A rental firm needs a floor-mounted six-axis industrial robot arm to load machine tools and move parts between stations. Each arm goes to a new customer every few weeks and works two shifts a day. New operators will drive it into the ends of its travel and brush it past fixtures. Nothing may hang off it that can snag, and a collision should cost a small part, not a main one. The firm's workshop overhauls the arms between hires.

Drives and controls sit in the firm's existing cabinets. Their 21 mm cable ends in a size 24B connector. The maker machines and assembles in-house, and can call on foundries, die casters, forges, moulders, and sheet-metal, gear and rubber shops.

| Need | Target or limit |
|---|---|
| Payload | 16 kg, centred up to 100 mm beyond the tool face and 50 mm off its axis |
| Reach, base axis to wrist centre | 1102 mm |
| Travel from arm upright, forearm level (+ lowers the tool) | base ±150°, shoulder -80/+120°, elbow -170/+55°, roll ±150°, bend ±105°, tool ±320° |
| Speed, same order | 190, 175, 220, 330, 330, 520°/s |
| Repeatability | 0.05 mm |
| Mass | 130 kg at most |
| Width, arm straight ahead | 420 mm at most |
| Floor plate | four M16 on a 215 mm square |
| Firm's tool plates | holes of ISO 9409-1-50-4-M6, 31.5 mm recess 8 mm deep |
| Supply | 230 V |
| Surroundings | 5 to 40 °C, coolant mist, IP54 |
| Pose memory | kept in storage, and through 30 minutes' service |
| End-of-travel crash | only small parts to replace |
| Safety | ISO 10218-1 |
| Build cost without cabinet | €14,000 |
| Volume | 300 a year |

The designer's answer:

## What 16 kg at full stretch asks of each joint

With the arm level, the payload lies 1.21 m from the shoulder: 16 × 9.81 × 1.21 = 190 N m. The links add about 220 N m, an estimate. At the elbow the payload gives 16 × 9.81 × 0.70 = 110 N m and the links about 50. At bend and roll the lever is √(197² + 50²) = 203 mm, so 32 N m, plus about 1.5 for the wrist.

| Joint | Motor, total ratio | Holds, N m | Rated / peak, N m | Motor's limit, °/s |
|---|---|---|---|---|
| Base | 1.5 kW, 120 | inertia only | 410 / 1000 | 250 |
| Shoulder | 1.5 kW, 120 | 410 | 460 / 1150 | 250 |
| Elbow | 750 W, 100 | 160 | 185 / 560 | 300 |
| Roll | 400 W, 81 | 33 | 39 / 90 | 443 |
| Bend | 200 W, 80 | 33 | 35 / 90 | 450 |
| Tool | 200 W, 50 | 8 | 20 / 44 | 720 |

All are bought 230 V servo motors with brakes. The shoulder's brake holds 12 × 120 = 1440 N m before losses. Cycloidal reducers take the three large joints, strain wave units the wrist.

The shoulder has only about 50 N m to spare, so the moving links must be light.

## Where the motors go

| Choice | Alternative | Why it loses |
|---|---|---|
| Shoulder motor across the arm's hub, between two turret cheeks | Outside the cheek | On this turret, 135 to the cheek + 140 of motor + 181 to the far cover = 456 mm, over 420; on a narrower one the motor would still stick out and be knocked |
| Base motor 90 mm off axis, with a gear pair | In line with the reducer | Blocks the centre, so the cables would go outside and snag |
| Elbow motor 230 mm down the arm, with a belt | On the elbow axis | 3.0 kg × 9.81 × 0.23 m = 7 N m more on the shoulder |
| Tool motor in the forearm, with belt, cross shaft and mitre gears | In line behind the flange | It is 97 mm long and at most 40 mm is free ahead of the bend axis: at least 57 mm more lever adds 16 × 9.81 × 0.057 = 9 N m to bend, which has 2 to spare |

The links measure 85 mm forward, 515 up the arm, then 500 along and 45 up to the wrist: 85 + 515 + √(500² + 45²) = 1102 mm.

The base gears are module 2, with 60 and 30 teeth. Each is thinned by 0.09 mm. Their 0.18 mm of backlash gives 0.18 / 60 / 60 × 1199 = 0.06 mm at the tool face.

## Keeping the forearm from tilting its reducer

The roll reducer is hollow and drives well enough at 39 N m, but its own bearing takes only 258 N m of tilting. An emergency stop of the elbow tilts it with about 420 N m, an estimate still to be tested. The forearm therefore runs in a crossed roller bearing, 80 × 120 × 16, good for 42.1 kN × 0.099 m / 2 = 2.1 kN m. A 1 mm spring-steel plate passes on the torque and yields to tilting.

## Stops that fail cheaply

- **Base:** a steel blade in a sunk foot. The drive's peak loads it with 1000 / 0.145 = 6.9 kN. It should bend at about 14 kN, before the castings suffer.
- **Shoulder:** cast struts with rubber pads. The peak, 1150 / 0.114 = 10.1 kN, crushes a pad, which is then replaced.
- **Elbow:** cast blocks with pads. I take the fold to +65°, beyond the +55° asked, for work close to the base. The forearm then nearly touches the upper arm, so this stop has a 1.5 mm pad between milled faces and is met only 0.25° later.
- **Roll:** a blade meets a sliding dog between rubber buffers. Blade and dog each take 3.5° to a side, so they meet at 180 - 7 = 173° both ways.

A crash at full speed loads the pads more. The payload alone brings ½ × 16 × (1.21 × 3.49)² = 143 J to the shoulder's 4 mm, at least 36 kN, and 75 J to the elbow's 1.5 mm, 50 kN. Before release the castings must be shown to bear that, or these stops get longer buffers or a blade that bends.

Bend and tool carry no cable across their joints and have software limits only. For bend that is too little: before release, the forearm's fork must get replaceable rubber buffers that catch the wrist before metal does. Their size has to be worked out for a crash at 380°/s, with the shock that the bend reducer and the fork's 5 mm wall can bear, and they may take some of the 15° that bend has to spare each way.

## Castings at 300 a year

The cost aim rules out dies for large hollow links at this volume. Sand moulds with cores give closed shells from cheap patterns. They ask for 1° of draft and 2.5 mm of stock on most milled faces. Both seats of each of axes 2, 3, 4 and 5 are finished in one set-up, so that they line up.

| Pieces | Material | Process |
|---|---|---|
| Base | cast iron: stiff, cheap, does not move | sand-cast, milled |
| Turret, upper arm, elbow, forearm, wrist, their cast covers | aluminium A356, heat treated | sand-cast, milled |
| Shoulder housing, bearing ring, cap | aluminium 6061-T6 | turned |
| Sleeves, roll hub, drive ring, output flange, base tube, cross shaft | steel C45 | turned; journals ground |
| Presser ring, roll stop | steel C45 | milled |
| Base gears | 42CrMo4 | hobbed, hardened |
| Tool flange | 42CrMo4, nickel-plated | turned |
| Stop post | S355 | milled |
| Motor plates | S235 | laser-cut, tapped |
| Flat lids, front cover | aluminium sheet | laser-cut; front one rolled |
| Pads, buffers, most gaskets | nitrile rubber | cut from sheet |

Walls are 8 mm in the turret, 7 in the upper arm, and 5 in elbow and forearm. A 5 mm web under each forearm cover ties top to bottom, with windows for the motors.

The outer rings of the shoulder and elbow bearings are pressed into aluminium by 0.0006 of their diameter. Aluminium outgrows steel by about 11.5 × 10⁻⁶ per °C, so they stay tight for 50 °C of warming, to 70 °C.

## Cables through the middle of the joints

The cables climb a tube of 34 mm bore in the base, pass the hollow sleeves opposite the shoulder and elbow reducers, and enter the forearm through a 24 mm tube. The bundles there are 22.7 and 16.5 mm thick. Clips stand on both sides of axes 1 to 4. Across the roll joint about 535 mm lies free: 170° / 0.535 m = 318° of twist per metre. The leads, not chosen yet, must be rated for that.

The wrist leads part at a connector plate under the elbow lid. Unplugged there, the forearm comes away with its harness. A lithium cell in the base keeps the encoders' turn counts. A 0.47 F capacitor bridges a cell change: 0.47 × 0.8 V / 2400 s allows 0.16 mA for 40 minutes.

Unplugging the wrist leads cuts bend and tool off from that cell, and their counts would be lost at once. Their motors are therefore bought with a 0.1 F capacitor in the encoder: 0.1 × 0.8 V / 2400 s allows each 0.033 mA for 40 minutes, where the base's capacitor allows 0.16 / 6 = 0.027 mA. It charges through a resistor from the encoder's own 5 V supply, so an empty one takes nothing from the other four encoders. After storage the arm must be on for ten minutes before these leads are parted.

## Building it up, and getting back in

1. Reducer and gear go into the base from above, the motor from below, then the turret on top.
2. The shoulder drive is built on the bench and slid into the arm's hub. The arm is lowered between the cheeks.
3. The elbow follows with its roll bearing, then forearm and wrist.
4. The harness is led in as each joint closes. Motors 3 to 6 slide on slotted plates to tension their belts.

Gauge notches at each joint reset the zeros after an overhaul.

## Check against the brief

| Target | Verdict |
|---|---|
| Payload | Holding torque within rating by estimate, at bend by only 2 N m: its losses must be measured, and a larger motor fitted if they are higher; duty to be tested, and life at two shifts a day worked out |
| Reach | Met, 1102 mm |
| Travel | Met: ±170, -95/+135, -190/+65, ±170, ±120, ±360° |
| Speed | Met: set to 220, 200, 250, 380, 380, 600°/s |
| Repeatability | To be tested, with each point approached from the same side every time, as ISO 9283 measures it; from opposite sides, base gear play alone adds about 0.06 mm, so programs must bring the base to its exact points from one side, at some cost in cycle time |
| Mass | Met, about 112 kg |
| Width | Met: 188 + 181 = 369 mm |
| Floor plate | Met: four 18 mm holes on a 215 mm square |
| Tool plates | Met: 31.5 spigot, 7 high; tools made for the standard's own recess need an adapter |
| Supply | Met, 230 V |
| IP54, 5 to 40 °C | To be tested; gaskets under the covers, seals at the joints |
| Pose memory | 40 minutes planned, both for a cell change and for bend and tool with the wrist leads unplugged; encoder current to be tested. An arm that can't be switched on after storage may lose the counts of bend and tool when these leads are parted, and those two are then zeroed again. That case stays open: it needs a service battery for the wrist harness, or the firm's consent, which isn't in yet. Storage time must be worked out from the cell's capacity and the measured current |
| Crash | To be tested at base, shoulder, elbow and roll; missed at bend, which has no hard stop: past its software limit the wrist strikes the forearm casting. Collisions in mid-travel aren't covered yet: torque limits in the drives, or a part that gives way at the tool, must be worked out |
| ISO 10218-1 | To be tested; brakes on all axes, two-channel stop in the cabinet |
| Cost | Not costed: all pieces have to be priced against the €14,000; served by sand casting, one motor type for base and shoulder, and paired wrist motors, plates and covers |

One change is not in the model yet: it still lacks the rubber buffers for bend on the forearm's fork.

Weak spots I accept:

- Changing the shoulder motor means lifting the arm out of the turret; changing the base motor means taking the robot off its floor.
- The wrist bearing's thin ring is tight only to about 50 °C, so three washers keep it in.
- The folded elbow stop depends on accurate milling.

design.py (build123d, millimetres) builds the pieces and their assembly, and ends with product, the parts list, where each made piece names the folder of its shop programs. Its other words: bodies: what moves as one, the first standing still; joins: how the copies of a body hold; joints: a tree, each at 0 in the pose drawn; couples: gears, screws, belts and cables; cables: drawn only; order: each copy with the way it comes from, and how far; show: about six seconds of the product at work; stands: false if it is held, hung or bolted down; mounted: what a wall, door or bench holds; yearly: how many are made in a year; spec: the ratings, loads, sizes and flows of such a product; drives: what moves each axis; tools: tool points with their payload. Part 1 of 5:

FILE: design.py
"""Six-axis industrial arm, 16 kg payload, 1102 mm reach. The forearm points to -x; the near side is -y."""

import math
from bisect import bisect
from functools import cache
from typing import NamedTuple

from build123d import *


# ---------------------------------------------------------------- axes and shop practice
SHOULDER_AHEAD, SHOULDER_HIGH = 85, 495
UPPER_ARM = 515
ELBOW_OFFSET = 45
FOREARM = 500
DRAFT = math.tan(math.radians(1))  # on the cast faces along each mould's pull
STOCK = 2.5  # left on cast faces that are machined; the castings' inside corners are drawn sharp, where a pattern maker lays fillets
PLAY, WIDE_PLAY = 0.04, 0.1  # comes off a made spigot, and off one that goes into a wide milled bore
PILOT_OVER = 0.06  # a wide milled bore is so much larger than a bought unit's pilot
GRINDING = 0.08  # left a side on faces that are ground
PRESS, SMALL_PRESS = 0.02, 0.01  # interference of a bearing's inner ring or a dowel, and of a small bearing's rings; that bearing has C4 play for it
WARM_PRESS = 0.0006  # of its diameter, on a large outer ring in aluminium: it stays tight to 70 C; the bearings have C4 play for it
WRIST_PRESS = 0.025  # on the wrist bearing's thin outer ring, which runs cooler and has keepers: tight to 50 C
LEAD = 0.5  # lead-in chamfer
EDGE_BREAK = 0.3  # on the cut edges of the castings that a hand meets
DOWEL_TRAVEL = 1  # a dowel's slot is so much longer than wide
GASKET, GASKET_SHEET = 1, 1.2  # the gap under a cover, and the rubber that is squeezed into it
FOAM, FOAM_SHEET, FOAM_WIDE, FOAM_STOP = 2, 3, 16, 7  # the same under the front cover, which rests on cast stops
PITCH = {3: 0.5, 4: 0.7, 5: 0.8, 6: 1, 8: 1.25, 10: 1.5, 12: 1.75}
TAP_DRILL = {3: 2.5, 4: 3.3, 5: 4.2, 6: 5, 8: 6.8, 10: 8.5}
CLEAR = {3: 3.4, 4: 4.5, 5: 5.5, 6: 6.6, 8: 9, 10: 11}
COUNTERBORE = {3: 6, 4: 8, 5: 10, 6: 11, 8: 15, 10: 18}
HEADS = {"ISO4762": {3: (5.5, 3, 2.5), 4: (7, 4, 3), 5: (8.5, 5, 4), 6: (10, 6, 5), 8: (13, 8, 6), 10: (16, 10, 8)},  # across, high, key
         "ISO7380": {3: (5.7, 1.65, 2), 4: (7.6, 2.2, 2.5), 5: (9.5, 2.75, 3), 6: (10.5, 3.3, 4)}}
WASHERS = {4: (4.3, 9, 0.8), 5: (5.3, 10, 1), 8: (8.4, 16, 1.6), 10: (10.5, 20, 2)}  # ISO 7089, 300 HV: bore, across, thick
ZERO_NOTCH = 8  # the notches on the two sides of a joint line up at its zero, where a gauge key of this size lies in both
STOP_PAD, STOP_MARGINS = (20, 13, 4), {2: (3, 3), 3: (3, 0.25)}  # hard rubber on each end stop, and how far past each end of the range it is met
THIN_PAD = 1.5  # the folded forearm lies close to the upper arm, so that stop has a thinner pad, between milled faces
RANGES = {1: (-170, 170), 2: (-95, 135), 3: (-190, 65), 4: (-170, 170), 5: (-120, 120), 6: (-360, 360)}

# ---------------------------------------------------------------- base, about axis 1 on the floor
FOOT, FOOT_HIGH, FOOT_CORNER = 256, 25, 12
FOOT_PITCH, FOOT_HOLE = 215, 18  # for M16 anchor bolts on washers of 30
FOOT_FACE, FOOT_CUTTER, FOOT_CUTTER_AT = 23.5, (125, 16), (112, 151)  # each corner is faced with a disc, which also relieves the rear box's wall
FOOT_PIN, FOOT_PIN_AT = 8, (83, 113)
RELIEF_WIDE, RELIEF_ROUND, RELIEF_HIGH = 80, 240, 5.5
BARREL_LOW, BARREL_TOP, BASE_HIGH, BASE_WALL = 121, 128, 278, 6
BOX_REAR, BOX_HALF, BOX_FLOOR, BOX_TOP, BOX_BEVEL = 209, 92, 22, 250, 34
SKIRT_REAR = 180
LIFT_PAD, LIFT_PAD_AT = 28, (35, 146, 237)
FRONT_COVER = (123.9, 27, 54, 208, 2)  # radius, half angle, bottom, top, thickness
FRONT_COVER_CORNER = 8
REAR_LID, REAR_WINDOW = 6, (-72, 72, 42, 205)  # window
SOCKET_AT, SOCKET, SOCKET_PITCH = (0, 74), (140, 43, 112, 35), (130, 32)  # flange, cut-out and screws of a size 24B heavy-duty connector
SOCKET_BODY, PLUG_HOOD, PLUG_END = (120, 28), 104, 136
AIR_INLETS, EARTH_AT, EARTH_TAG, LOCK_WASHER = [(-58, 125), (-38, 125)], (-16, 114), (15, 1), 1
BOARD_AT, BOARD, BOARD_PITCH, BOARD_STANDOFF = (30, 150), (64, 44, 1.6), (54, 34), 8
BOARD_CORNER, BOARD_PLUG_AT, BOARD_PLUG_PITCH = 2, (16, 13), 2.5
HOLDER_AT, HOLDER_PEGS = (-26, -4), [(2.75, 6), (49.25, -6)]  # plus pin of the holder for an AA cell, and its two fixing holes from there
BOTTOM_ROUND, BOTTOM_OPENING, BOTTOM_PLATE = 118, (102, 168, 78), 2  # radius, rear and half width of the opening
# Axis 1's stop: a steel blade between two pads, on a foot that is sunk into the rear box. It bears the drive's peak, 7 kN; in a crash at full speed it
# bends at 14 kN and is replaced, so that the castings stay whole.
STOP_AT, STOP_SEAT, STOP_FOOT, STOP_PITCH = 157, 247, (40, 70, 12), 46
STOP_BLADE, STOP_SLOPE, STOP_ROOT = (10, 53), (34, 55), 2  # thick and high; where its front edge starts to lean away from the turret, and the angle
GREASE_INLET, GREASE_DRAIN = (124, 218), (-52, 0)  # radius and height on the near side; in the gear chamber's floor
INLET_RECESS = (14, 18)  # across its floor, and 4 further out
GEAR_CHAMBER = (184, 196, 230)  # motor face, floor and ceiling
GEAR_MODULE, GEAR_TEETH, PINION_TEETH, GEAR_WIDE, BACKLASH = 2, 60, 30, 19, 0.09  # off each gear: 0.07 of the 0.18 is left if every pilot strays inward
GEAR_CENTRES = GEAR_MODULE * (GEAR_TEETH + PINION_TEETH) / 2

# ---------------------------------------------------------------- turret, about axis 1 at the seam
TURRET_AT = BASE_HIGH + 1
AXIS2 = (-SHOULDER_AHEAD, SHOULDER_HIGH - TURRET_AT)
# y, radius of the drum, then x, z and radius of the bowl that it flows into
TURRET_MIDDLE = [(0, 112, 0, 75, 148), (30, 111.5, 0, 75, 145), (60, 110.9, 0, 76, 136.5), (90, 110.3, -2, 79, 121), (110, 109.9, -6, 85, 108),
                 (127, 109.5, -12, 96, 97)]
TURRET_NEAR = [(143, 108.5, -27, 123, 90), (154, 105.5, -45, 152, 86), (163, 99, -61, 180, 84), (171, 89, -75, 200, 80), (180, 72, -83.5, 213.5, 70)]
TURRET_FAR = [(143, 109, -27, 122, 91), (154, 108.5, -43, 148, 89), (164, 107, -59, 175, 90), (173, 101, -73, 197, 91), (181, 84, -83.5, 213.5, 82)]
TURRET_WALL, TURRET_GAP, TURRET_DECK, TURRET_FLAT = 8, 124.5, 90, 86
TURRET_FLOOR = [(-260, 5), (-118, 5), (-106, 14), (-106, 40), (-76, TURRET_DECK), (84, TURRET_DECK), (150, 55), (200, 55)]
TURRET_FLOOR_SIDE = [(-260, 107), (-170, 106), (-140, 104), (-120, 102), (-76, 100), (84, 100), (150, 90), (200, 90)]  # where it has risen to the cheeks
TURRET_LUG, TURRET_LUG_HALF = [(-154, 1), (-154, 12), (-107, 46), (-96, 46), (-96, 1)], 9
TURRET_STRUT = (109, 14, 88, 80)  # carries a stop pad for the arm's lug, clear of the hub's blend: from axis 2, thick, long, y of its free side
CHEEK_DIMPLES, DIMPLE = [(-114, 111, 158), (3, 111, 156)], 6  # x, z and y of the floor
TURRET_PAD_AT, PAD_PITCH = (160, 72), 50
TURRET_SEAT, TURRET_OPENING, TURRET_LID = 30, 122, (144, 2)
CHEEK_SEAT, CAP_SEAT, COVER_SEAM = 135, 175, 153
HARNESS_MOUTH = (-70, -16, 68, 112, 16)  # widens the harness's way out under the shoulder cover
SEAM_WIDE = 16  # the face under that cover is no wider, so that it ends blunt
OUTPUT_FLANGE, SLEEVE_FLANGE = (100, 126, 10), 6  # pilot, across and thick
CAP = (149, 5, 12)  # across, high at the rim and at the crown
COVER_WALL, COVER_STOCK = 3.5, 1.5
SHOULDER_COVER_ROWS = [(3, 0.1, 0), (12, 1.8, 36), (20, 8, 62), (27, 24.5, 76)]  # height, inset, shift of the bowl toward the axis

# ---------------------------------------------------------------- upper arm, about axis 2
HUB, HUB_HALF, WAIST, RING, HUB_BORE = 109, 110, 95, 12, 176
HUB_FLARE, HUB_FILLET, HUB_BLEND = (50, 81), 18, 14  # where the waist starts and ends to widen; the blend into the column
FORK, FORK_OUT, FORK_IN, FORK_SEAT, FORK_RIM = 81, 125, 96.5, 108, 9
FORK_LAND = 166  # each cheek is faced inside, so far across, where the elbow's hub runs by
FORK_OUTLINE = [(0, 0, FORK), (-26, -241, 40), (26, -241, 40)]  # about axis 3
FORK_COVER_ROWS = [(0, 0, 0), (5.3, 0.6, 0), (10.5, 4.5, 0.5), (14.2, 11, 2), (17.4, 19.5, 4), (20, 28, 6)]  # height, inset, shift of the lower end
FORK_SCREW_AT = [(0, 71), (62, 34.5), (68, -56), (62.5, -146), (57, -236),
                 (20, -275.5)]  # and their mirror images; the lowest sit in the rim, clear of the motor
# z, front, back, half width, depth and width of the corners
ARM_ROWS = [(8, -91, 91, 66, 40, 19), (55, -84, 79, 68, 38, 20), (105, -79, 70, 70, 36, 21), (153, -76, 67, 71, 35, 21), (180, -75, 66, 75, 36, 23),
            (203, -74, 66, 87, 46, 31),
            (220, -73, 66, 107, 54, 47), (235, -73, 67, 126, 51, 52), (252, -73, 67.5, 128, 21, 42), (278, -73, 68, 128, 7, 31), (335, -75, 71, 128, 5, 30),
            (425, -78, 76.5, 128, 2.5, 30), (UPPER_ARM - 12, -80.2, 80.2, 128, 0.8, 30)]
ARM_WALL = 7
CROTCH, CROTCH_FILLET = [(-110, 356), (-46, 350), (0, 341), (32, 332), (56, 309), (100, 230)], 26
SCOOP, SCOOP_FILLET = [(-77, 162), (-37, 349)], 72
SCOOP_EDGE = [(-41.5, 306), (-16.5, 350)]  # is cut back, 5 clear of the corners of the folded and rolled forearm
ARM_LUG = (26, 100, 122, 98)  # half length, bottom, top, y
FORK_STOP = (84, 30, 83)  # carries a stop pad for the elbow's lug: from axis 3, long, y of its free side
ARM_TOOLING_AT, ARM_TOOLING_LUG = [(79, 0), (0, -79), (-79, 0), (50, 268)], 8  # holes that clamp the casting on the mill
ELBOW_BELT_CENTRES, ELBOW_MOTOR_SEAT, ELBOW_PLATE = 230, 104, 6
ELBOW_BELT_LEAN = 1  # degrees: sets the motor back from the scoop

# ---------------------------------------------------------------- elbow, about axis 3
ROLL_FACE = -160
# x, bottom, top, half width, width and height of the corners
ELBOW_ROWS = [(ROLL_FACE - STOCK, -23, 112.5, 71, 12, 13), (-137, -24, 118.5, 74, 13, 16), (-111, -27, 125.5, 78, 15, 21), (-86, -38, 132, 80, 16, 26),
              (-56, -54, 136, 80, 17, 29), (-28, -64, 137.5, 80, 18, 30),
              (0, -66, 137.5, 80, 19, 30), (30, -62, 134, 80, 20, 30), (53, -52, 126, 79, 21, 30), (69, -40, 113, 75, 22, 29), (79, -28, 98, 68, 22, 27),
              (84, -16, 82, 59, 21, 24)]
ELBOW_HUB, ELBOW_HALF, ELBOW_WALL, ELBOW_BLEND = 80, 95, 5, 6
ELBOW_PADS = [(-135, 135), (-107, 137)]  # x and top
PAD = (62, 14)
ELBOW_LUG = (78, 97, 13, 163, 93)  # inner and outer radius, half angle, direction, y
LUG_STOCK, LUG_CUT = 1.5, (7, 11.5)  # degrees of stock on the flank that meets the thin pad; width and depth of the cut along it
LID_STEP, LID_SLOPE = (-86, 127), 20
LID_SEAM = [(158, 54, 21.5), (125, -21.5, 100), (36, -22.5, 100), (6, 69, 5.5)]  # circles round one half of the seam
LID_SCREW_AT = [(8, 0), (10, 58), (94, 74.5), (175.5, 34)]  # along the seam and across, and their mirror images
ROLL_MOTOR_FACE, ROLL_MOTOR_ANGLE, ROLL_BELT_CENTRES = -54.5, 30, 48.56
ROLL_PLATE_SCREW_AT, ROLL_PLATE_BOSS = [(-60, 80), (18, 90), (18, 108)], 14
# Axis 4 runs in a crossed roller bearing of its own. The reducer behind it only drives, through a flex plate that yields along the axis and to tilting.
BEARING_4, ROLLERS_4, BEARING_4_SHOULDERS = (80, 120, 16), (99, 6.1), (92, 111)  # bore, outside, width; the rollers' circle and size; inner and outer
CLAMP_GAP, HUB_PLAY = 0.2, 0.01  # each seat is so much shorter than the ring that is clamped on it; off the ground journal, h5
PRESSER, PRESSER_CIRCLE, PRESSER_ANGLES = (132, 126, 6, 30), 136, (29, 42, 55)  # wide, high, thick, corner; its screws in each corner
ROLL_GAP, RING_RELIEF = 1, 1  # between what turns and what stands at this joint; a clamping ring is cut back over the bearing's other ring
HUB_SPIGOT, HUB_CIRCLES = (44, 5), (57, 71, 82)  # the roll hub's, and the circles of the forearm's screws, its own screws and its dowel
DRIVE_RING = (62, 108, 7)  # bore, across, thick
FLEX, FLEX_BORE, FLEX_CIRCLE, FLEX_SLOTS = 1, 44, 98, (79, 9, 15)  # thick; its slots' circle, width, and angle from the spokes
# Its stop: a blade on the presser ring runs in a groove of the forearm, and at 173 degrees meets a dog that lies between two rubber buffers.
# A buffer takes the 18 J of a crash at full speed in 11 mm, with 5 kN on the blade.
ROLL_STOP_AT, ROLL_TRACK, ROLL_TOOTH = 56, (16, 8), (14, 3.5)  # radius; the groove's width and depth; width and half angle of blade and dog
DOG_FOOT, DOG_POCKET, DOG_PLAY = (32, 12), (20, 5), 0.4  # long and thick; wide and corner
DOG_HEEL, HEEL_SLOT = (8, 1), (10.5, 13)  # a heel, so long and so far over its slot's floor, lies under the roll hub and keeps the dog in; the slot's ends
BUFFER, BUFFER_SQUEEZE = (22, 17, 4), 0.5  # long, wide, corner; as thick as the dog's foot
# The harness parts under the elbow's lid, on a plate with a socket for each line to the forearm.
BREAK_AT, BREAK_PLATE, BREAK_SCREW_AT = (68, 18, 39), (60, 54, 3), [(0, 29), (20, 29)]  # height, x and y; long, wide, thick
BREAK_POWER, BREAK_ENCODER, BREAK_TOOL, BREAK_AIR = [(-11, -16), (15, 0)], [(-11, 16), (12, -16)], (12, 16), [(-19, 0), (-4, 0)]
PANEL_SOCKET, SOCKET_PLAY, SOCKET_BARB = (16, 3, 1.5), 0.3, 0.6  # long, and its flange's height and overhang
ROLL_MARK = (-34.5, 69)  # y and height over axis 4 of its zero notches

# ---------------------------------------------------------------- forearm, about axis 5
FOREARM_REAR, COVER_REAR, CHEEK_IN, CHEEK_OUT = FOREARM + ROLL_FACE - ROLL_GAP, 293, 46.5, 55
CHEEK_LAND = 105  # each cheek is faced inside, so far across, where the wrist's barrel runs by
# x, half height, half width, width and height of the corners, their fullness
FOREARM_ROWS = [(0, 54, 75, 25, 18, 0.75), (50, 58.3, 75, 25, 22, 0.75), (110, 63, 75, 25, 26, 0.75), (190, 67.5, 75, 24, 29, 0.75), (260, 68, 75, 23, 30, 0.75),
                (290, 68, 74.2, 19.5, 26, 0.8), (FOREARM_REAR + STOCK, 68, 71, 12, 13, 1)]
RAMP = [(128, 76), (108, 63), (79, 38), (60, 0)]
FOREARM_WALL, FOREARM_END_WALL, FOREARM_COVER_WALL = 5, 17, 3
FOREARM_SCREW_FACE = 72  # on the inside of the end wall
# A web under each cover joins top and bottom skin from the fork to the end wall. It has a window for one motor, and one for the other's cap and plugs.
WEB, WEB_END, WEB_FILLET = (38, 43), 13, 12  # inner and outer face; it meets the rear frame so far ahead of the cover's end
MOTOR_WINDOW, CAP_WINDOW, DRIVER_HOLE = (-34, 34, -34, 34, 9), (-25, 25, -53, 24, 14), 12  # about the motors' shafts; the way to the clip's screw
FOREARM_SCREW_AT = [(-48.5, 0), (24, 48), (105, 54), (194, 59), (284, 60), (286.5, 0)]  # and their mirror images
FOREARM_SEAM = [(0, 0, 52.2), (205, 534, 600), (286.5, -60.5, 5.5), (286.5, 60.5, 5.5), (205, -534, 600)]
FOREARM_PAD_AT, FOREARM_PAD_TOP = 152, 71
FOREARM_SLOT = (283, 303, 4, 66.3)  # in line with the zero notch: from, to, wide, floor
COVER_DIMPLES = (49, 13.5, 3, 1)  # x, height to each side, across, deep
COVER_RELIEF = (89, 2.5)  # milled into each cover's front boss, to clear the flange of the bend reducer: across, deep
PANEL_AT, PANEL_SEAT, PANEL, PANEL_PITCH, PANEL_WINDOW = 230, 65, (88, 60, 6), (76, 49), (62, 40)
TOOL_SOCKET, TOOL_SOCKET_AT, AIR_PORTS, SPARE_PORTS = (16, 1.5, 15), -13, [(8, -10), (8, 10)], [(23, -10), (23, 10)]  # the socket's thread, pitch and tail
ACCESS = (68, 74, 78, 86)  # bore, counterbore and their ends: the driver's way to the screws of axis 4
ACCESS_BARB = 0.6  # on the hard plug that shuts it and guards the belts
BEND_BELT_CENTRES, TWIST_BELT_CENTRES, WRIST_MOTOR_SEAT, WRIST_PULLEY_AT = 237, 156, 40, 58.5
WRIST_PLATE, WRIST_PLATE_PITCH = (66, 96, 5), (36, 82)

# ---------------------------------------------------------------- wrist, about axis 5
WRIST, WRIST_HALF, NECK, NECK_END, NECK_BLEND = 48, 45, 41, 62, 5
FLANGE_AT, FLANGE, FLANGE_HIGH, FLANGE_CIRCLE, FLANGE_PIN, SPIGOT = 85, 63, 12, 50, 6, (31.5, 22, 7)  # the holes of ISO 9409-1-50-4-M6, with a spigot in place of its recess
MITRE_MODULE, MITRE_TEETH, MITRE_BACK, MITRE_BORE = 1.25, 20, 21, 8
TOOL_PILOT = 30
CARTRIDGE = (44, 20, 57)  # pilot, inner and outer end


# ---------------------------------------------------------------- bought drives
class Motor(NamedTuple):
    """Shaft along +z from the flange's face; the lengths are those of stator, brake and encoder."""
    name: str
    frame: float
    pilot: float
    circle: float
    screw: int
    flange: float
    lengths: tuple
    cap: float
    shaft: float
    shoulder: float
    end: float
    key: float
    grams: tuple
    seal: tuple = ()  # the oil seal of a motor whose shaft runs in grease


MOTOR_1500 = Motor("AC servo motor 1.5 kW 230 V, 4.8 N m, 5000 rpm, 130 frame, with shaft oil seal, 24 V brake of 12 N m, absolute encoder and thermal protector",
                   130, 110, 145, 8, 12, (82, 34, 24), 64, 22, 6, 36, 6, (3900, 1500, 1500, 200, 5), (25, 37, 5))
MOTOR_750 = Motor("AC servo motor 750 W 230 V, 2.4 N m, 5000 rpm, 80 frame, with 24 V brake of 3.8 N m, absolute encoder and thermal protector", 80, 70, 90, 6, 8,
                  (76, 34, 24), 54, 19, 3.5, 31, 6, (1600, 600, 700, 120))
MOTOR_400 = Motor("AC servo motor 400 W 230 V, 1.27 N m, 6000 rpm, 60 frame, with 24 V brake of 1.5 N m, absolute encoder and thermal protector", 60, 50, 70, 5, 7,
                  (68, 28, 22), 40, 14, 3.5, 19, 5, (850, 300, 380, 70))
MOTOR_200 = Motor("AC servo motor 200 W 230 V, 0.64 N m, 6000 rpm, 60 frame, with 24 V brake of 1.5 N m, absolute encoder with 0.1 F back-up capacitor, and thermal protector",
                  60, 50, 70, 5, 7,
                  (47, 28, 22), 40, 14, 3.5, 25, 5, (520, 200, 380, 70))
FLANGE_CORNERS = 1.14  # a flange's corners are turned to so many bolt circles: 165 on the 130 frame
MOTOR_PLUG, POWER_PLUG, TOOL_PLUG = (11, 11, 8), (18, 13, 10), (10, 9, 8)  # bodies of the encoder's plug, the power plug up to 750 W and the tool lead's plug
LARGE_PLUG, LARGE_SOCKET = (26, 42), 18  # the M23 power plug of the 130 frame, and how far its socket stands out


class Reducer(NamedTuple):
    """The output's face is z = 0, the rest lies below. flange: across, from, to; bolts: circle, count, size, first angle;
    shaft: across, bore, end; stub: across and length of a flatted end; spigot: across and height of the one that centres a link on the output."""
    name: str
    ratio: int
    body: float
    front: float
    length: float
    flange: tuple
    bolts: tuple
    output: float
    output_bolts: tuple
    shaft: tuple
    stub: tuple
    grams: tuple
    spigot: tuple = ()


REDUCER_1 = Reducer("cycloidal reducer, hollow, 60 to 1, 410 N m, bore 44", 60, 160, 4, 62, (200, 26, 42), (180, 12, 8, 15), 130, (100, 8, 10, 22.5), (60, 44, 74),
                    (), (6300, 2300, 700))
REDUCER_2 = Reducer("cycloidal reducer, 120 to 1, 490 N m", 120, 128, 3, 56, (160, 22, 38), (144, 12, 8, 0), 104, (76, 8, 10, 22.5), (40, 0, 61), (),
                    (4300, 1600, 400))
REDUCER_3 = Reducer("cycloidal reducer, 100 to 1, 245 N m", 100, 104, 3, 50, (132, 38, 48), (119, 12, 6, 15), 84, (64, 8, 8, 22.5), (22, 0, 52.5), (14, 12.5),
                    (2400, 950, 150), (44, 4))
REDUCER_4 = Reducer("strain wave reducer, hollow unit size 25, 50 to 1, 39 N m, tilting moment 258 N m, bore 29", 50, 90, 4, 48.5, (110, 12, 21), (102, 12, 4, 15), 76, (57, 12, 4, 15),
                    (42, 29, 54.5), (), (1400, 420, 200))
REDUCER_5 = Reducer("strain wave reducer, flat high-torque unit size 20, 80 to 1, 44 N m", 80, 70, 2.5, 34, (88, 29, 34), (79, 8, 3, 22.5), 50, (34, 8, 4, 22.5),
                    (16, 0, 34.5), (10, 6.5), (620, 190, 50), (22, 3))
REDUCER_6 = Reducer("strain wave reducer, high-torque unit size 17, 50 to 1, 21 N m", 50, 56, 1, 45, (82, 1, 23), (73, 8, 3, 22.5), 60, (50, 8, 3, 22.5),
                    (12, 0, FLANGE_AT - MITRE_BACK), (MITRE_BORE, 11.5), (700, 260, 50))
REDUCER_1_AT, REDUCER_2_AT, REDUCER_3_AT, REDUCER_5_AT = 295, 123, 70, 24  # output faces, from their link's origin
BEARING_4_AT = ROLL_FACE + PRESSER[2] + BEARING_4[2]  # its rear face
REDUCER_4_AT = BEARING_4_AT + DRIVE_RING[2] + WASHERS[5][2] + FLEX
REDUCER_3_WALL, REDUCER_5_WALL, HOUSING_FLOOR = 12, 6, 12
CASE_GAP, GREASE_DUCT = 1, 6  # between a case's front and the milled face that turns over it; the ducts that the cycloidal reducers are ordered with
SHAFT_GAP = 1  # between the shoulder on motor 2's shaft and the reducer's input, each of which has its own bearings
HOUSING_END = REDUCER_2_AT - REDUCER_2.shaft[2] - SHAFT_GAP - MOTOR_1500.shoulder


class Toothed(NamedTuple):
    """An HTD belt size: the pitch line lies land outside the pulley's tips."""
    pitch: float
    wide: float
    land: float
    back: float
    groove: float
    deep: float


HTD3, HTD5 = Toothed(3, 9, 0.38, 0.8, 1.9, 1.25), Toothed(5, 15, 0.57, 1.2, 3.2, 2.15)
HTD3_WIDE = HTD3._replace(wide=12)
ELBOW_TEETH, ROLL_TEETH, HOLLOW_TEETH, WRIST_TEETH = 36, 32, 52, 44  # large enough for each belt to bear its drive's peak
PULLEY_RIM, PULLEY_RECESS, END_WASHER, FLAT_DEEP, TENSION = 1, 5, 2, 1, 2
HOLLOW_PULLEY, HOLLOW_PILOT = (29, 10.5), 3.5  # bore and length behind the shaft
TIP_RADIUS = 0.3  # on the teeth of HTD 3M pulley bar, ISO 13050

# bearings and seals: bore, outside, width
BEARING_2, BEARING_3, BEARING_5, BEARING_CROSS = (120, 150, 16), (80, 100, 10), (60, 75, 7), (12, 24, 6)
SEAL_1, SEAL_2, SEAL_3 = (40, 52, 7), (120, 150, 12), (80, 100, 10)
TUBE_1, TUBE_4 = (40, 34), (27, 24)  # cable tubes; the leads go through one by one with their plugs on, the largest first
SEAL_LEAD = (36.8, 4)  # the cone that opens the lip of the base's seal, DIN 3760: across its small end, and long
TUBE_4_LONG, TUBE_4_GRIP, TUBE_PRESS = 90, 14, 0.05  # the roll tube's length, that in the hub, and its interference
SEALING_RING = (8, 12, 1)  # under a grease plug
SLEEVE_STEP = 2  # a sleeve's pilot is so much wider than its journal, which slides in its bearing: the reducer alone locates the joint along its axis
CLIP_BAND, CLIP_WIDE, CLIP_TAB = 2, 12, 9  # rubber-lined P-clips; the screw stands so far from the loop
END_FLOAT = 0.1  # of the cross shaft, so that its two bearings aren't clamped against each other


# ================================================================ helpers for shapes
def across(y):
    """The x-z plane at y: a sketch on it has the link's x and z, and is extruded toward -y."""
    return Plane.XZ.offset(-y)


def smooth(rows, count):
    """Rows at even steps, on curves that pass through the given ones and never overshoot them."""
    steps = [math.hypot(b[0] - a[0], max(abs(v - u) for u, v in zip(a[1:4], b[1:4]))) for a, b in zip(rows, rows[1:])]
    rates = [[(v - u) / h for u, v in zip(a, b)] for a, b, h in zip(rows, rows[1:], steps)]
    slopes = [rates[0], *([2 * p * q / (p + q) if p * q > 0 else 0 for p, q in zip(a, b)] for a, b in zip(rates, rates[1:])), rates[-1]]
    starts, out = [sum(steps[:k]) for k in range(len(steps))], []
    for i in range(count):
        s = i * sum(steps) / (count - 1)
        k = bisect(starts, s) - 1
        t, h = (s - starts[k]) / steps[k], steps[k]
        out.append([(1 + 2 * t) * (1 - t) ** 2 * a + t * (1 - t) ** 2 * h * p + t * t * (3 - 2 * t) * b + t * t * (t - 1) * h * q for a, b, p,
                    q in zip(rows[k], rows[k + 1], slopes[k], slopes[k + 1])])
    return out


def section(point, u0, u1, v0, v1, cu, cv, full=1.0, lean=0.0, draft=DRAFT):
    """A box section with blended corners. The mould parts at u = 0, and the two faces along u lean in from there by the draft."""
    def corner(u, v):
        su, sv = math.copysign(1, u), math.copysign(1, v - (v0 + v1) / 2)
        u -= su * sv * lean * (v1 - v0 - 2 * cv) / 2
        a, b, tip = Vector(u - su * cu, v - sv * draft * (abs(u) - cu)), Vector(u, v - sv * cv), Vector(u, v - sv * draft * abs(u))
        return [point(p.X, p.Y) for p in (a, (a + b) / 2 * (1 - full) + tip * full, b)]
    edges = []
    for u, first, last in ((u1, v1, v0), (u0, v0, v1)):
        a, b = corner(u, first), corner(u, last)[::-1]
        edges += [Edge.make_line(point(0, first), a[0]), Edge.make_bezier(*a), Edge.make_line(a[2], b[0]), Edge.make_bezier(*b),
                  Edge.make_line(b[2], point(0, last))]
    return Wire(edges)


def tangents(circles):
    """For circles (x, y, radius) in anticlockwise order: the angle at which the outline leaves each for the next."""
    return [math.atan2(b[1] - a[1], b[0] - a[0]) - math.acos((a[2] - b[2]) / math.dist(a[:2], b[:2])) for a, b in zip(circles, circles[1:] + circles[:1])]


def hull(circles, inset=0.0):
    """The face inside a band laid round circles (x, y, radius), anticlockwise."""
    circles = [(x, y, r - inset) for x, y, r in circles]
    leave, edges = tangents(circles), []
    on = lambda c, t: (c[0] + c[2] * math.cos(t), c[1] + c[2] * math.sin(t), 0)
    for k, c in enumerate(circles):
        edges.append(Edge.make_three_point_arc(on(c, leave[k - 1]), on(c, leave[k - 1] + (leave[k] - leave[k - 1]) % math.tau / 2), on(c, leave[k])))
        edges.append(Edge.make_line(on(c, leave[k]), on(circles[(k + 1) % len(circles)], leave[k])))
    return Face(Wire(edges))


def band(circles):
    """The same outline as a wire of splines, which a loft joins evenly whatever their angles."""
    leave, edges = tangents(circles), []
    on = lambda c, t: (c[0] + c[2] * math.cos(t), c[1] + c[2] * math.sin(t), 0)
    for k, c in enumerate(circles):
        wrap = (leave[k] - leave[k - 1]) % math.tau
        ends = [(-c[2] * wrap / 8 * math.sin(t), c[2] * wrap / 8 * math.cos(t), 0) for t in (leave[k - 1], leave[k])]
        edges.append(Edge.make_spline([on(c, leave[k - 1] + wrap * n / 8) for n in range(9)], ends, parameters=list(range(9)), scale=False))
        edges.append(Edge.make_line(on(c, leave[k]), on(circles[(k + 1) % len(circles)], leave[k])))
    return Wire(edges)


def oblong(x0, x1, y0, y1, r):
    return [(x1 - r, y1 - r, r), (x0 + r, y1 - r, r), (x0 + r, y0 + r, r), (x1 - r, y0 + r, r)]


def polygon(points):
    return Face(Wire.make_polygon([(x, y, 0) for x, y in points]))


def prism(face, y0, y1):
    """A face drawn in x and z, from y0 to y1."""
    return Solid.extrude(across(y0) * face, (0, y1 - y0, 0))


def slab(face, z0, z1):
    return Solid.extrude(Pos(0, 0, z0) * face, (0, 0, z1 - z0))


def block(x0, x1, y0, y1, z0, z1):
    return Solid.make_box(abs(x1 - x0), abs(y1 - y0), abs(z1 - z0), Plane((min(x0, x1), min(y0, y1), min(z0, z1))))


def rod(d, a, b, d_end=None):
    """A cylinder or cone from point a to point b."""
    way = Vector(b) - Vector(a)
    plane = Plane(a, z_dir=way.normalized())
    return Solid.make_cone(d / 2, d_end / 2, way.length, plane) if d_end else Solid.make_cylinder(d / 2, way.length, plane)


def drafted(points, half, lean=1.5 * DRAFT):
    """A convex outline in x and z, from y = -half to half, with draft both ways from y = 0."""
    middle = polygon(points).outer_wire()
    end = middle.offset_2d(-lean * half, kind=Kind.INTERSECTION)
    return Solid.make_loft([across(-half) * end, across(0) * middle, across(half) * end], ruled=True)


def pad(x, top, low):
    """A raised strip across a link for the user's brackets."""
    long, wide = PAD
    outline = lambda z, grow: Pos(x, 0, z) * hull([(0, long / 2 - wide / 2, wide / 2 + grow), (0, wide / 2 - long / 2, wide / 2 + grow)]).outer_wire()
    strip = Solid.make_loft([outline(low, 1), outline(top, 0)], ruled=True)
    return strip & drafted([(x - wide / 2, low - 5), (x + wide / 2, low - 5), (x + wide / 2, top + 0.5), (x - wide / 2, top + 0.5)], long / 2 + 3)


def sector(inner, outer, half_angle, middle):
    spot = lambda r, a: (r * math.cos(math.radians(middle + a)), r * math.sin(math.radians(middle + a)), 0)
    return Face(Wire([Edge.make_three_point_arc(*(spot(outer, a) for a in (-half_angle, 0, half_angle))),
                      Edge.make_line(spot(outer, half_angle), spot(inner, half_angle)),
                      Edge.make_line(spot(inner, half_angle), spot(inner, -half_angle)), Edge.make_line(spot(inner, -half_angle), spot(outer, -half_angle))]))


def blended(a, b, radius):
    """Two bodies as one, with a fillet where they meet."""
    whole = (a + b).solid()
    return whole.fillet(radius, new_edges(a, b, combined=whole))


def both(shape):
    return [shape, shape.mirror(Plane.XZ)]


def trough(floor, corners, half, radius):
    """The gap of a fork: a curved floor in x and z, blended into a cheek on each side."""
    points = lambda line: [Vector(x, z) for x, z in line]
    rim = Wire([Edge.make_spline(points(floor)), *Wire.make_polygon(points([floor[-1], *corners, floor[0]]), close=False).edges()])
    solid = prism(Face(rim), -half, half)
    return solid.fillet(radius, solid.edges().filter_by(GeomType.BSPLINE))


def channel(line, half, radius, reach):
    """A scoop with a round-cornered floor along a line in x and z; it opens to the left of the line."""
    a, b = (Vector(x, 0, z) for x, z in line)
    way = (b - a).normalized()
    plane = Plane(a - way * reach, x_dir=(0, 1, 0), z_dir=way)
    return Solid.extrude(plane * hull(oblong(-half, half, 0, 300, radius)), way * ((b - a).length + 2 * reach))


def chamfered(profile):
    """A turned profile of (radius, z), anticlockwise, with a lead-in on each square outside corner."""
    out = []
    for a, b, c in zip(profile[-1:] + profile, profile, profile[1:] + profile[:1]):
        into, away = Vector(b[:2]) - Vector(a[:2]), Vector(c[:2]) - Vector(b[:2])
        if b[0] > 0 and into.normalized().cross(away.normalized()).Z > 0.99:
            out += [tuple(Vector(b) - into.normalized() * LEAD)[:2], tuple(Vector(b) + away.normalized() * LEAD)[:2]]
        else:
            out.append(b)
    return out


def spun(profile):
    return Solid.revolve(Plane.XZ * polygon(profile), 360, Axis.Z)


def turned(profile):
    return spun(chamfered(profile))


def mirrored(points, axis):
    """The points, and the mirror images of those that are off the line."""
    return points + [(-x, y) if axis == 0 else (x, -y) for x, y in points if (x, y)[axis]]


def polar(circle, count, first=0.0):
    return [(circle / 2 * math.cos(a), circle / 2 * math.sin(a)) for a in (math.radians(first + 360 * k / count) for k in range(count))]


def corners(x, y):
    return [(x / 2, y / 2), (-x / 2, y / 2), (-x / 2, -y / 2), (x / 2, -y / 2)]


# ================================================================ frames: z points out of the face, x stays level
FLIP = Rot(180, 0, 0)
near = lambda y, x=0, z=0: Location(Plane((x, y, z), (1, 0, 0), (0, -1, 0)))
far = lambda y, x=0, z=0: Location(Plane((x, y, z), (-1, 0, 0), (0, 1, 0)))
front = lambda x, y=0, z=0: Location(Plane((x, y, z), (0, -1, 0), (-1, 0, 0)))
rear = lambda x, y=0, z=0: Location(Plane((x, y, z), (0, 1, 0), (1, 0, 0)))
top = lambda z, x=0, y=0: Pos(x, y, z)
under = lambda z, x=0, y=0: Pos(x, y, z) * FLIP
up = lambda z: Pos(0, 0, z)
UNDER_GASKET = up(-GASKET)  # from a cover's frame to the face that it closes
tilted = lambda angle: Rot(0, -angle, 0)  # as axes 2, 3 and 5 turn


# ================================================================ holes, seats and screws
class Drilled(NamedTuple):
    """A hole down from the place's origin, entered from above it; with tap, its thread's size, depth and pitch. Its finish is flat, reamed or through, if any."""
    place: Location
    d: float
    depth: float
    tap: tuple = ()
    above: float = 0.0
    finish: str = ""

    def solids(self):
        sizes = [(self.d, self.depth), *([self.tap[:2]] if self.tap else [])]
        return [self.place * rod(d, (0, 0, self.above), (0, 0, -depth)) for d, depth in sizes]


class Seat(NamedTuple):
    """A milled bore or spot face from top to floor along the place's z; a fit has a lead-in at its mouth."""
    place: Location
    d: float
    top: float
    floor: float
    mouth: float | None = None

    def solids(self):
        r = self.d / 2
        wall = [(r, self.top)] if self.mouth is None else [(r, self.mouth - LEAD), (r + LEAD + 0.1, self.mouth + 0.1)] + [(r, self.mouth + 0.1),
                (r, self.top)] * (self.top > self.mouth + 0.1)
        return [self.place * spun([(0, self.floor), (r, self.floor), *wall, (0, wall[-1][1])])]


class Slot(NamedTuple):
    """Milled down from the place's origin: as wide as d, and longer by travel along the place's x."""
    place: Location
    d: float
    travel: float
    depth: float

    def outline(self):
        return hull([(s * self.travel / 2, 0, self.d / 2) for s in (1, -1)])

    def solids(self):
        return [self.place * slab(self.outline(), -self.depth, 0)]


def thread(place, size, depth, above=0.0, finish="", fine=0.0):
    pitch = fine or PITCH[size]
    return Drilled(place, size - fine if fine else TAP_DRILL[size], depth + 2 * pitch, (size, depth, pitch), above, finish)


def through(thickness, spot, size, fine=0.0):
    """A thread right through a plate that lies on z = 0."""
    return thread(top(thickness, *spot), size, thickness, finish="through", fine=fine)


def notch(place, depth, d=ZERO_NOTCH):
    """Plunged with an end mill."""
    return Drilled(place, d, depth, above=0.5, finish="flat")


def warm_seat(bearing):
    return bearing[1] - round(WARM_PRESS * bearing[1], 2)


def machine(features):
    """Cuts holes and seats from the piece that is being built."""
    add([solid for feature in features for solid in feature.solids()], mode=Mode.SUBTRACT)


class Screws:
    """A set of like screws. Each place lies on the face that holds the thread; the heads bear at grip above it.
    All go in with threadlocker, which also seals the threads that pass through a wall; those of the drives are class 12.9."""
    every = []

    def __init__(self, size, length, grip, frame, points, sunk=0.0, head="ISO4762", counterbore=0, washer=False):
        """With washer, a hardened one is captive on each screw and spreads its load on the casting."""
        self.washer = WASHERS[size][2] if washer else 0
        self.size, self.length, self.grip, self.sunk, self.counterbore = size, length, grip + self.washer, sunk, counterbore or COUNTERBORE[size]
        self.places = [frame * (p if isinstance(p, Location) else Pos(*p)) for p in points]
        self.kind = f"{head} M{size}x{length}"
        self.piece = f"{'Screw' if head == 'ISO4762' else 'Button screw'} M{size}x{length}"
        before = sum(len(other.places) for other in Screws.every if other.kind == self.kind)
        self.copies = [f"{self.piece}-{before + k + 1}" for k in range(len(points))]
        before = sum(len(other.places) for other in Screws.every if other.washer and other.size == size)
        self.washers = [f"Washer M{size}-{before + k + 1}" for k in range(len(points)) if washer]
        Screws.every.append(self)

    def within(self, home):
        return [home.inverse() * place for place in self.places]

    def tapped(self, home, finish=""):
        return [thread(place, self.size, math.ceil(self.length - self.grip + 1.5 * PITCH[self.size]), finish=finish) for place in self.within(home)]

    def cleared(self, home):
        bores = [Drilled(place * up(self.grip + self.sunk), self.counterbore, self.sunk, finish="flat") for place in self.within(home) if self.sunk]
        return bores + [Drilled(place * up(self.grip), CLEAR[self.size], self.grip + 0.5) for place in self.within(home)]

    def passed(self, home):
        """The same clearance holes, drilled from the side of the thread."""
        return [Drilled(place * FLIP, CLEAR[self.size], self.grip - self.washer + 0.5) for place in self.within(home)]

    def bosses(self, home, d, z0, z1, d_end=None):
        return [place * rod(d, (0, 0, z0), (0, 0, z1), d_end) for place in self.within(home)]


def holes_for(home, blind=(), open_ended=()):
    """The tapped holes that these sets of screws need in the piece at home."""
    return [hole for sets, finish in ((blind, ""), (open_ended, "through")) for screws in sets for hole in screws.tapped(home, finish)]


class Dowel:
    """Clocks a link: half of it is pressed in below its place, the other half stands in the link."""

    def __init__(self, place, d, length):
        self.place, self.d, self.length = place, d, length

    def hole(self, home, through=0):
        return Drilled(home.inverse() * self.place * FLIP, self.d, (through or self.length / 2) + 1, finish="reamed")

    def slot(self, home):
        """Points at the joint's axis: the pilot alone centres the link, and the dowel only clocks it."""
        return Slot(home.inverse() * self.place * FLIP, self.d, DOWEL_TRAVEL, self.length / 2 + 1)


# ================================================================ where everything sits
ON_BASE = Location()
ON_TURRET = up(TURRET_AT)
ON_ARM = Pos(-SHOULDER_AHEAD, 0, SHOULDER_HIGH)
ON_ELBOW = ON_ARM * up(UPPER_ARM)
ON_WRIST = ON_ELBOW * Pos(-FOREARM, 0, ELBOW_OFFSET)  # the forearm's origin too


def pitch_radius(size, teeth):
    return teeth * size.pitch / math.tau


def pulley_wide(size):
    return size.wide + 1 + 2 * PULLEY_RIM


def pulley_long(motor):
    return motor.end + 0.5 + PULLEY_RECESS - motor.shoulder


def belt_plane(motor, size):
    return motor.shoulder + pulley_long(motor) - pulley_wide(size) / 2


def flange_screws(unit, frame, length, from_back=False, sunk=0.0):
    circle, count, size, first = unit.bolts
    _, a, b = unit.flange
    return Screws(size, length, b - a - sunk, frame * (under(-a) if from_back else up(-b)), polar(circle, count, first), sunk)


def output_screws(unit, frame, length, grip, sunk=0.0, washer=False):
    circle, count, size, first = unit.output_bolts
    return Screws(size, length, grip, frame, polar(circle, count, first), sunk, washer=washer)


def output_dowel(unit, frame, d, length):
    """Halfway between two of the output's screws; its x points away from the axis."""
    circle, count, _, first = unit.output_bolts
    return Dowel(frame * Rot(0, 0, first - 180 / count) * Pos(circle / 2, 0), d, length)


def motor_screws(motor, frame, length):
    return Screws(motor.screw, length, motor.flange, frame * FLIP, polar(motor.circle, 4, 45))


def end_screw(frame, size=5, length=10):
    """Through a washer into a shaft's end, which stands 0.5 short of the hub's face."""
    return Screws(size, length, 0.5 + END_WASHER, frame, [(0, 0)], head="ISO7380")


def stub_end(unit):
    return under(-unit.shaft[2] - unit.stub[1])


def rim_points(circles, inset, angles):
    """Points on a two-circle outline, where its normal has these angles."""
    ways = [(math.cos(math.radians(a)), math.sin(math.radians(a))) for a in angles]
    return [(x + (r - inset) * u, y + (r - inset) * v) for u, v in ways for x, y, r in [max(circles, key=lambda c: c[0] * u + c[1] * v + c[2])]]


# axis 1 and the base's covers
AT_REDUCER_1 = up(REDUCER_1_AT)
AT_MOTOR_1 = top(GEAR_CHAMBER[0], GEAR_CENTRES) * Rot(0, 0, 180)  # its plugs face the front cover
AT_GEAR = AT_REDUCER_1 * under(-REDUCER_1.shaft[2]) * Rot(0, 0, 180 / GEAR_TEETH)
AT_TUBE_1 = ON_TURRET * up(TURRET_SEAT)
AT_TURRET_LID = ON_TURRET * up(TURRET_DECK - 1.5 + GASKET)
AT_REAR_LID = rear(BOX_REAR + GASKET)
AT_SOCKET = rear(BOX_REAR + GASKET + REAR_LID, *SOCKET_AT)
AT_BOARD = front(BOX_REAR + GASKET - BOARD_STANDOFF, *BOARD_AT)
AT_FRONT_COVER = up((FRONT_COVER[2] + FRONT_COVER[3]) / 2) * Rot(0, -math.degrees(math.atan((BARREL_TOP - BARREL_LOW) / (BASE_HIGH - FOOT_HIGH))), 0)
AT_EARTHS = [AT_REAR_LID * under(0, *EARTH_AT), under(GEAR_CHAMBER[0], -6, -58) * Rot(0, 0, 90),
             AT_TUBE_1 * Pos(-40, 0) * Rot(0, 0, -90)]  # on bare metal: lid, base and turret
AT_BOTTOM = under(RELIEF_HIGH - GASKET)
AT_STOP = top(STOP_SEAT, STOP_AT)
REDUCER_1_SCREWS = flange_screws(REDUCER_1, AT_REDUCER_1, 30)
GEAR_SCREWS = Screws(4, 20, 11, AT_GEAR, polar(52, 8), sunk=5)
MOTOR_1_SCREWS = motor_screws(MOTOR_1500, AT_MOTOR_1, 25)
PINION_SCREW = end_screw(AT_MOTOR_1 * up(MOTOR_1500.end), 6, 12)
OUTPUT_1_SCREWS = output_screws(REDUCER_1, AT_REDUCER_1, 30, TURRET_AT + TURRET_SEAT - REDUCER_1_AT, washer=True)
TUBE_1_SCREWS = Screws(4, 10, 3, AT_TUBE_1, polar(54, 3))
TURRET_LID_SCREWS = Screws(4, 10, TURRET_LID[1] + GASKET, AT_TURRET_LID * UNDER_GASKET, polar(133, 6, 30), head="ISO7380")
FRONT_COVER_SCREW_AT = [(a, z) for a in (-23.5, 23.5) for z in (-69, 0, 69)]  # angle and height
FRONT_COVER_SCREWS = Screws(4, 10, FRONT_COVER[4], AT_FRONT_COVER, [Rot(0, 0, a) * front(FRONT_COVER[4] - FRONT_COVER[0], 0, z) for a, z in FRONT_COVER_SCREW_AT],
                            head="ISO7380")
REAR_LID_SCREWS = Screws(5, 16, REAR_LID + GASKET, rear(BOX_REAR), mirrored([(81, 33), (81, 120), (81, 207), (45, 238), (0, 33)], 0), head="ISO7380")
SOCKET_SCREWS = Screws(4, 10, 4, AT_SOCKET, corners(*SOCKET_PITCH))
BOARD_SCREWS = Screws(3, 6, BOARD[2], AT_BOARD, corners(*BOARD_PITCH), head="ISO7380")
BOTTOM_SCREWS = Screws(4, 10, BOTTOM_PLATE + GASKET, AT_BOTTOM * UNDER_GASKET, mirrored([(-110, 0), (-55, 95), (45, 100), (125, 83), (174, 45)], 1), head="ISO7380")

EARTH_SCREWS = [Screws(5, 8, LOCK_WASHER + EARTH_TAG[1], frame, [(0, 0)], head="ISO7380") for frame in AT_EARTHS]
STOP_SCREWS = Screws(10, 30, STOP_FOOT[2], AT_STOP, mirrored([(0, STOP_PITCH / 2)], 1))

# axis 2
AT_REDUCER_2 = ON_ARM * near(-REDUCER_2_AT)
AT_HOUSING = ON_ARM * near(-HUB_HALF)
AT_MOTOR_2 = ON_ARM * near(-HOUSING_END) * Rot(0, 0, 90)  # its plugs face up the column
AT_RING = ON_ARM * far(HUB_HALF)
AT_OUTPUT_FLANGE = ON_ARM * near(-CHEEK_SEAT)
AT_SLEEVE_2 = ON_ARM * far(CHEEK_SEAT)
AT_CAP = ON_ARM * near(-CAP_SEAT - GASKET)
AT_SHOULDER_COVER = ON_TURRET * far(COVER_SEAM + GASKET)
REDUCER_2_SCREWS = flange_screws(REDUCER_2, AT_REDUCER_2, 30)
MOTOR_2_SCREWS = motor_screws(MOTOR_1500, AT_MOTOR_2, 25)
HOUSING_SCREWS = Screws(6, 20, 5.5, AT_HOUSING, polar(197, 12, 15), sunk=RING - 5.5)
RING_SCREWS = Screws(6, 20, 5.5, AT_RING, polar(197, 6), sunk=RING - 5.5)
OUTPUT_2_SCREWS = output_screws(REDUCER_2, AT_REDUCER_2, 35, CHEEK_SEAT - REDUCER_2_AT + OUTPUT_FLANGE[2])
OUTPUT_FLANGE_SCREWS = Screws(6, 20, OUTPUT_FLANGE[2], AT_OUTPUT_FLANGE, polar(114, 16))
SLEEVE_2_SCREWS = Screws(6, 16, SLEEVE_FLANGE, AT_SLEEVE_2, polar(135, 8))
CAP_SCREWS = Screws(4, 10, 2.5 + GASKET, AT_CAP * UNDER_GASKET, polar(139, 4), sunk=8)
SEAM_OUTLINE = [(-AXIS2[0], AXIS2[1], TURRET_FAR[1][1]), (-TURRET_FAR[1][2], *TURRET_FAR[1][3:])]
SHOULDER_COVER_SCREWS = Screws(4, 12, 4 + GASKET, ON_TURRET * far(COVER_SEAM), rim_points(SEAM_OUTLINE, 7, [15, 60, 105, 150, 190, 232, 305, 338]), sunk=25)

# axis 3
AT_REDUCER_3 = ON_ELBOW * far(-REDUCER_3_AT)
AT_INPUT_3 = ON_ELBOW * tilted(ELBOW_BELT_LEAN) * far(-REDUCER_3_AT)
AT_PLATE_3 = ON_ELBOW * tilted(ELBOW_BELT_LEAN) * near(-ELBOW_MOTOR_SEAT, 0, -ELBOW_BELT_CENTRES)
AT_MOTOR_3 = AT_PLATE_3 * Rot(0, 0, -90)
AT_SLEEVE_3 = ON_ELBOW * far(FORK_SEAT)
AT_FORK_COVERS = [ON_ELBOW * near(-FORK_OUT - GASKET), ON_ELBOW * far(FORK_OUT + GASKET)]
BEARING_3_AT = ELBOW_HALF - SEAL_3[2] - 1 - BEARING_3[2]
PLATE_3_SCREW_AT = mirrored([(48, 22), (15, 50)], 0)
REDUCER_3_SCREWS = flange_screws(REDUCER_3, AT_REDUCER_3, 20, from_back=True)
OUTPUT_3_SCREWS = output_screws(REDUCER_3, AT_REDUCER_3, 25, REDUCER_3_WALL, washer=True)
SLEEVE_3_SCREWS = Screws(5, 16, SLEEVE_FLANGE, AT_SLEEVE_3, polar(93, 8, 22.5))
MOTOR_3_SCREWS = motor_screws(MOTOR_750, AT_MOTOR_3, 14)
PLATE_3_SCREWS = Screws(5, 16, ELBOW_PLATE, AT_PLATE_3, PLATE_3_SCREW_AT)
MOTOR_3_END_SCREW = end_screw(AT_MOTOR_3 * up(MOTOR_750.end), 6, 12)
INPUT_3_END_SCREW = end_screw(AT_REDUCER_3 * stub_end(REDUCER_3))
FORK_COVER_SCREWS = [Screws(4, 12, 3 + GASKET, frame * UNDER_GASKET, mirrored(FORK_SCREW_AT, 0), sunk=18) for frame in AT_FORK_COVERS]

# axis 4
AT_REDUCER_4 = ON_ELBOW * front(REDUCER_4_AT, 0, ELBOW_OFFSET)
AT_BEARING_4 = ON_ELBOW * front(BEARING_4_AT, 0, ELBOW_OFFSET)  # the drive ring's frame too
AT_PRESSER = AT_BEARING_4 * up(BEARING_4[2])
HUB_FLANGE = PRESSER[2] + ROLL_GAP
AT_ROLL_HUB = AT_PRESSER * up(HUB_FLANGE)  # on the forearm's rear face
AT_DOG = AT_ROLL_HUB * under(ROLL_TRACK[1] + DOG_FOOT[1], -ROLL_STOP_AT)  # on its pocket's floor
DOG_HIGH = DOG_FOOT[1] + ROLL_TRACK[1] - DOG_PLAY / 2
BUFFER_REACH = DOG_FOOT[0] / 2 + BUFFER[0] - BUFFER_SQUEEZE
AT_BUFFERS = [AT_DOG * Pos(0, s * (BUFFER_REACH - BUFFER[0] / 2)) for s in (1, -1)]
ROLL_LEAN = math.degrees(math.asin(pitch_radius(HTD3, HOLLOW_TEETH - ROLL_TEETH) / ROLL_BELT_CENTRES))  # of the belt's two runs
ROLL_LAG = -ROLL_BELT_CENTRES * math.cos(math.radians(ROLL_LEAN)) % HTD3.pitch / HTD3.pitch * 360 / HOLLOW_TEETH
AT_HOLLOW_PULLEY = AT_REDUCER_4 * under(-REDUCER_4.shaft[2]) * Rot(0, 0, ROLL_MOTOR_ANGLE - ROLL_LEAN + ROLL_LAG)
ROLL_MOTOR_AT = (-ROLL_BELT_CENTRES * math.sin(math.radians(ROLL_MOTOR_ANGLE)), ELBOW_OFFSET + ROLL_BELT_CENTRES * math.cos(math.radians(ROLL_MOTOR_ANGLE)))
AT_PLATE_4 = ON_ELBOW * front(ROLL_MOTOR_FACE, *ROLL_MOTOR_AT)
AT_MOTOR_4 = AT_PLATE_4 * Rot(0, 0, 180)
SEAM = Pos(LID_STEP[0], 0, LID_STEP[1]) * Rot(0, LID_SLOPE, 0)
AT_LID = ON_ELBOW * SEAM * up(GASKET)
REDUCER_4_SCREWS = flange_screws(REDUCER_4, AT_REDUCER_4, 16)
OUTPUT_4_SCREWS = output_screws(REDUCER_4, AT_REDUCER_4, 10, FLEX)
FLEX_SCREWS = Screws(5, 8, WASHERS[5][2] + FLEX, AT_BEARING_4 * under(-DRIVE_RING[2]), polar(FLEX_CIRCLE, 4, 45), head="ISO7380")
PRESSER_SCREWS = Screws(5, 14, PRESSER[2] - 3 + CLAMP_GAP, AT_PRESSER * up(-CLAMP_GAP),
                        mirrored(mirrored([polar(PRESSER_CIRCLE, 1, angle)[0] for angle in PRESSER_ANGLES], 0), 1), sunk=3, head="ISO7380")
ROLL_HUB_SCREWS = Screws(4, 25, BEARING_4[2] + HUB_FLANGE - 4.5, AT_BEARING_4, polar(HUB_CIRCLES[1], 12), sunk=4.5)
FOREARM_SCREWS = Screws(5, 25, FOREARM_END_WALL, AT_ROLL_HUB, polar(HUB_CIRCLES[0], 12, 15), washer=True)
HOLLOW_PULLEY_SCREWS = Screws(3, 16, HOLLOW_PULLEY[1], AT_HOLLOW_PULLEY, polar(35.5, 6))
MOTOR_4_SCREWS = motor_screws(MOTOR_400, AT_MOTOR_4, 12)
PLATE_4_SCREWS = Screws(5, 14, WRIST_PLATE[2], ON_ELBOW * rear(ROLL_MOTOR_FACE - WRIST_PLATE[2]), ROLL_PLATE_SCREW_AT)
MOTOR_4_END_SCREW = end_screw(AT_MOTOR_4 * up(MOTOR_400.end))
LID_SCREWS = Screws(4, 12, 3 + GASKET, AT_LID * UNDER_GASKET, mirrored(LID_SCREW_AT, 1), sunk=45, counterbore=11)
AT_BREAK = ON_ELBOW * top(*BREAK_AT)
BREAK_SCREWS = Screws(4, 10, BREAK_PLATE[2], AT_BREAK, BREAK_SCREW_AT)
BREAK_SOCKETS = {POWER_PLUG: BREAK_POWER, MOTOR_PLUG: BREAK_ENCODER, TOOL_PLUG: [BREAK_TOOL]}
AT_BREAK_PLUGS = {size: [AT_BREAK * top(BREAK_PLATE[2] + PANEL_SOCKET[1], *spot) * Rot(0, -90, 0) * Rot(90, 0, 0) for spot in places]
                  for size, places in BREAK_SOCKETS.items()}

# axes 5 and 6
AT_REDUCER_5 = ON_WRIST * far(-REDUCER_5_AT)
AT_REDUCER_6 = ON_WRIST * front(-FLANGE_AT)
AT_PLATES = [ON_WRIST * near(-WRIST_MOTOR_SEAT, BEND_BELT_CENTRES), ON_WRIST * far(WRIST_MOTOR_SEAT, TWIST_BELT_CENTRES)]
AT_MOTOR_5, AT_MOTOR_6 = (frame * Rot(0, 0, -90) for frame in AT_PLATES)
AT_CROSS = ON_WRIST * far(0)
AT_PANEL = ON_WRIST * top(PANEL_SEAT + GASKET, PANEL_AT)
AT_FOREARM_COVERS = [ON_WRIST, ON_WRIST * FLIP]
CROSS_END = WRIST_PULLEY_AT + REDUCER_5.stub[1]
REDUCER_5_SCREWS = flange_screws(REDUCER_5, AT_REDUCER_5, 10, from_back=True)
OUTPUT_5_SCREWS = output_screws(REDUCER_5, AT_REDUCER_5, 14, REDUCER_5_WALL, washer=True)
REDUCER_6_SCREWS = flange_screws(REDUCER_6, AT_REDUCER_6, 25, sunk=3.5)
FLANGE_SCREWS = output_screws(REDUCER_6, AT_REDUCER_6, 14, FLANGE_HIGH - 3.5, sunk=3.5)
CARTRIDGE_SCREWS = Screws(3, 14, CARTRIDGE[2] - WRIST_HALF - 3.5, AT_CROSS * up(WRIST_HALF), polar(52, 4, 45), sunk=3.5)
MOTOR_5_SCREWS, MOTOR_6_SCREWS = (motor_screws(MOTOR_200, frame, 12) for frame in (AT_MOTOR_5, AT_MOTOR_6))
PLATE_5_SCREWS, PLATE_6_SCREWS = (Screws(4, 12, WRIST_PLATE[2], frame, corners(*WRIST_PLATE_PITCH)) for frame in AT_PLATES)
MOTOR_5_END_SCREW, MOTOR_6_END_SCREW = (end_screw(frame * up(MOTOR_200.end)) for frame in (AT_MOTOR_5, AT_MOTOR_6))
INPUT_5_END_SCREW = end_screw(AT_REDUCER_5 * stub_end(REDUCER_5), 4, 10)
CROSS_END_SCREW = end_screw(AT_CROSS * up(CROSS_END), 4, 10)
INPUT_6_END_SCREW = end_screw(AT_REDUCER_6 * stub_end(REDUCER_6), 3, 8)
CROSS_GEAR_SCREW = end_screw(AT_CROSS * under(MITRE_BACK - REDUCER_6.stub[1]), 3, 8)
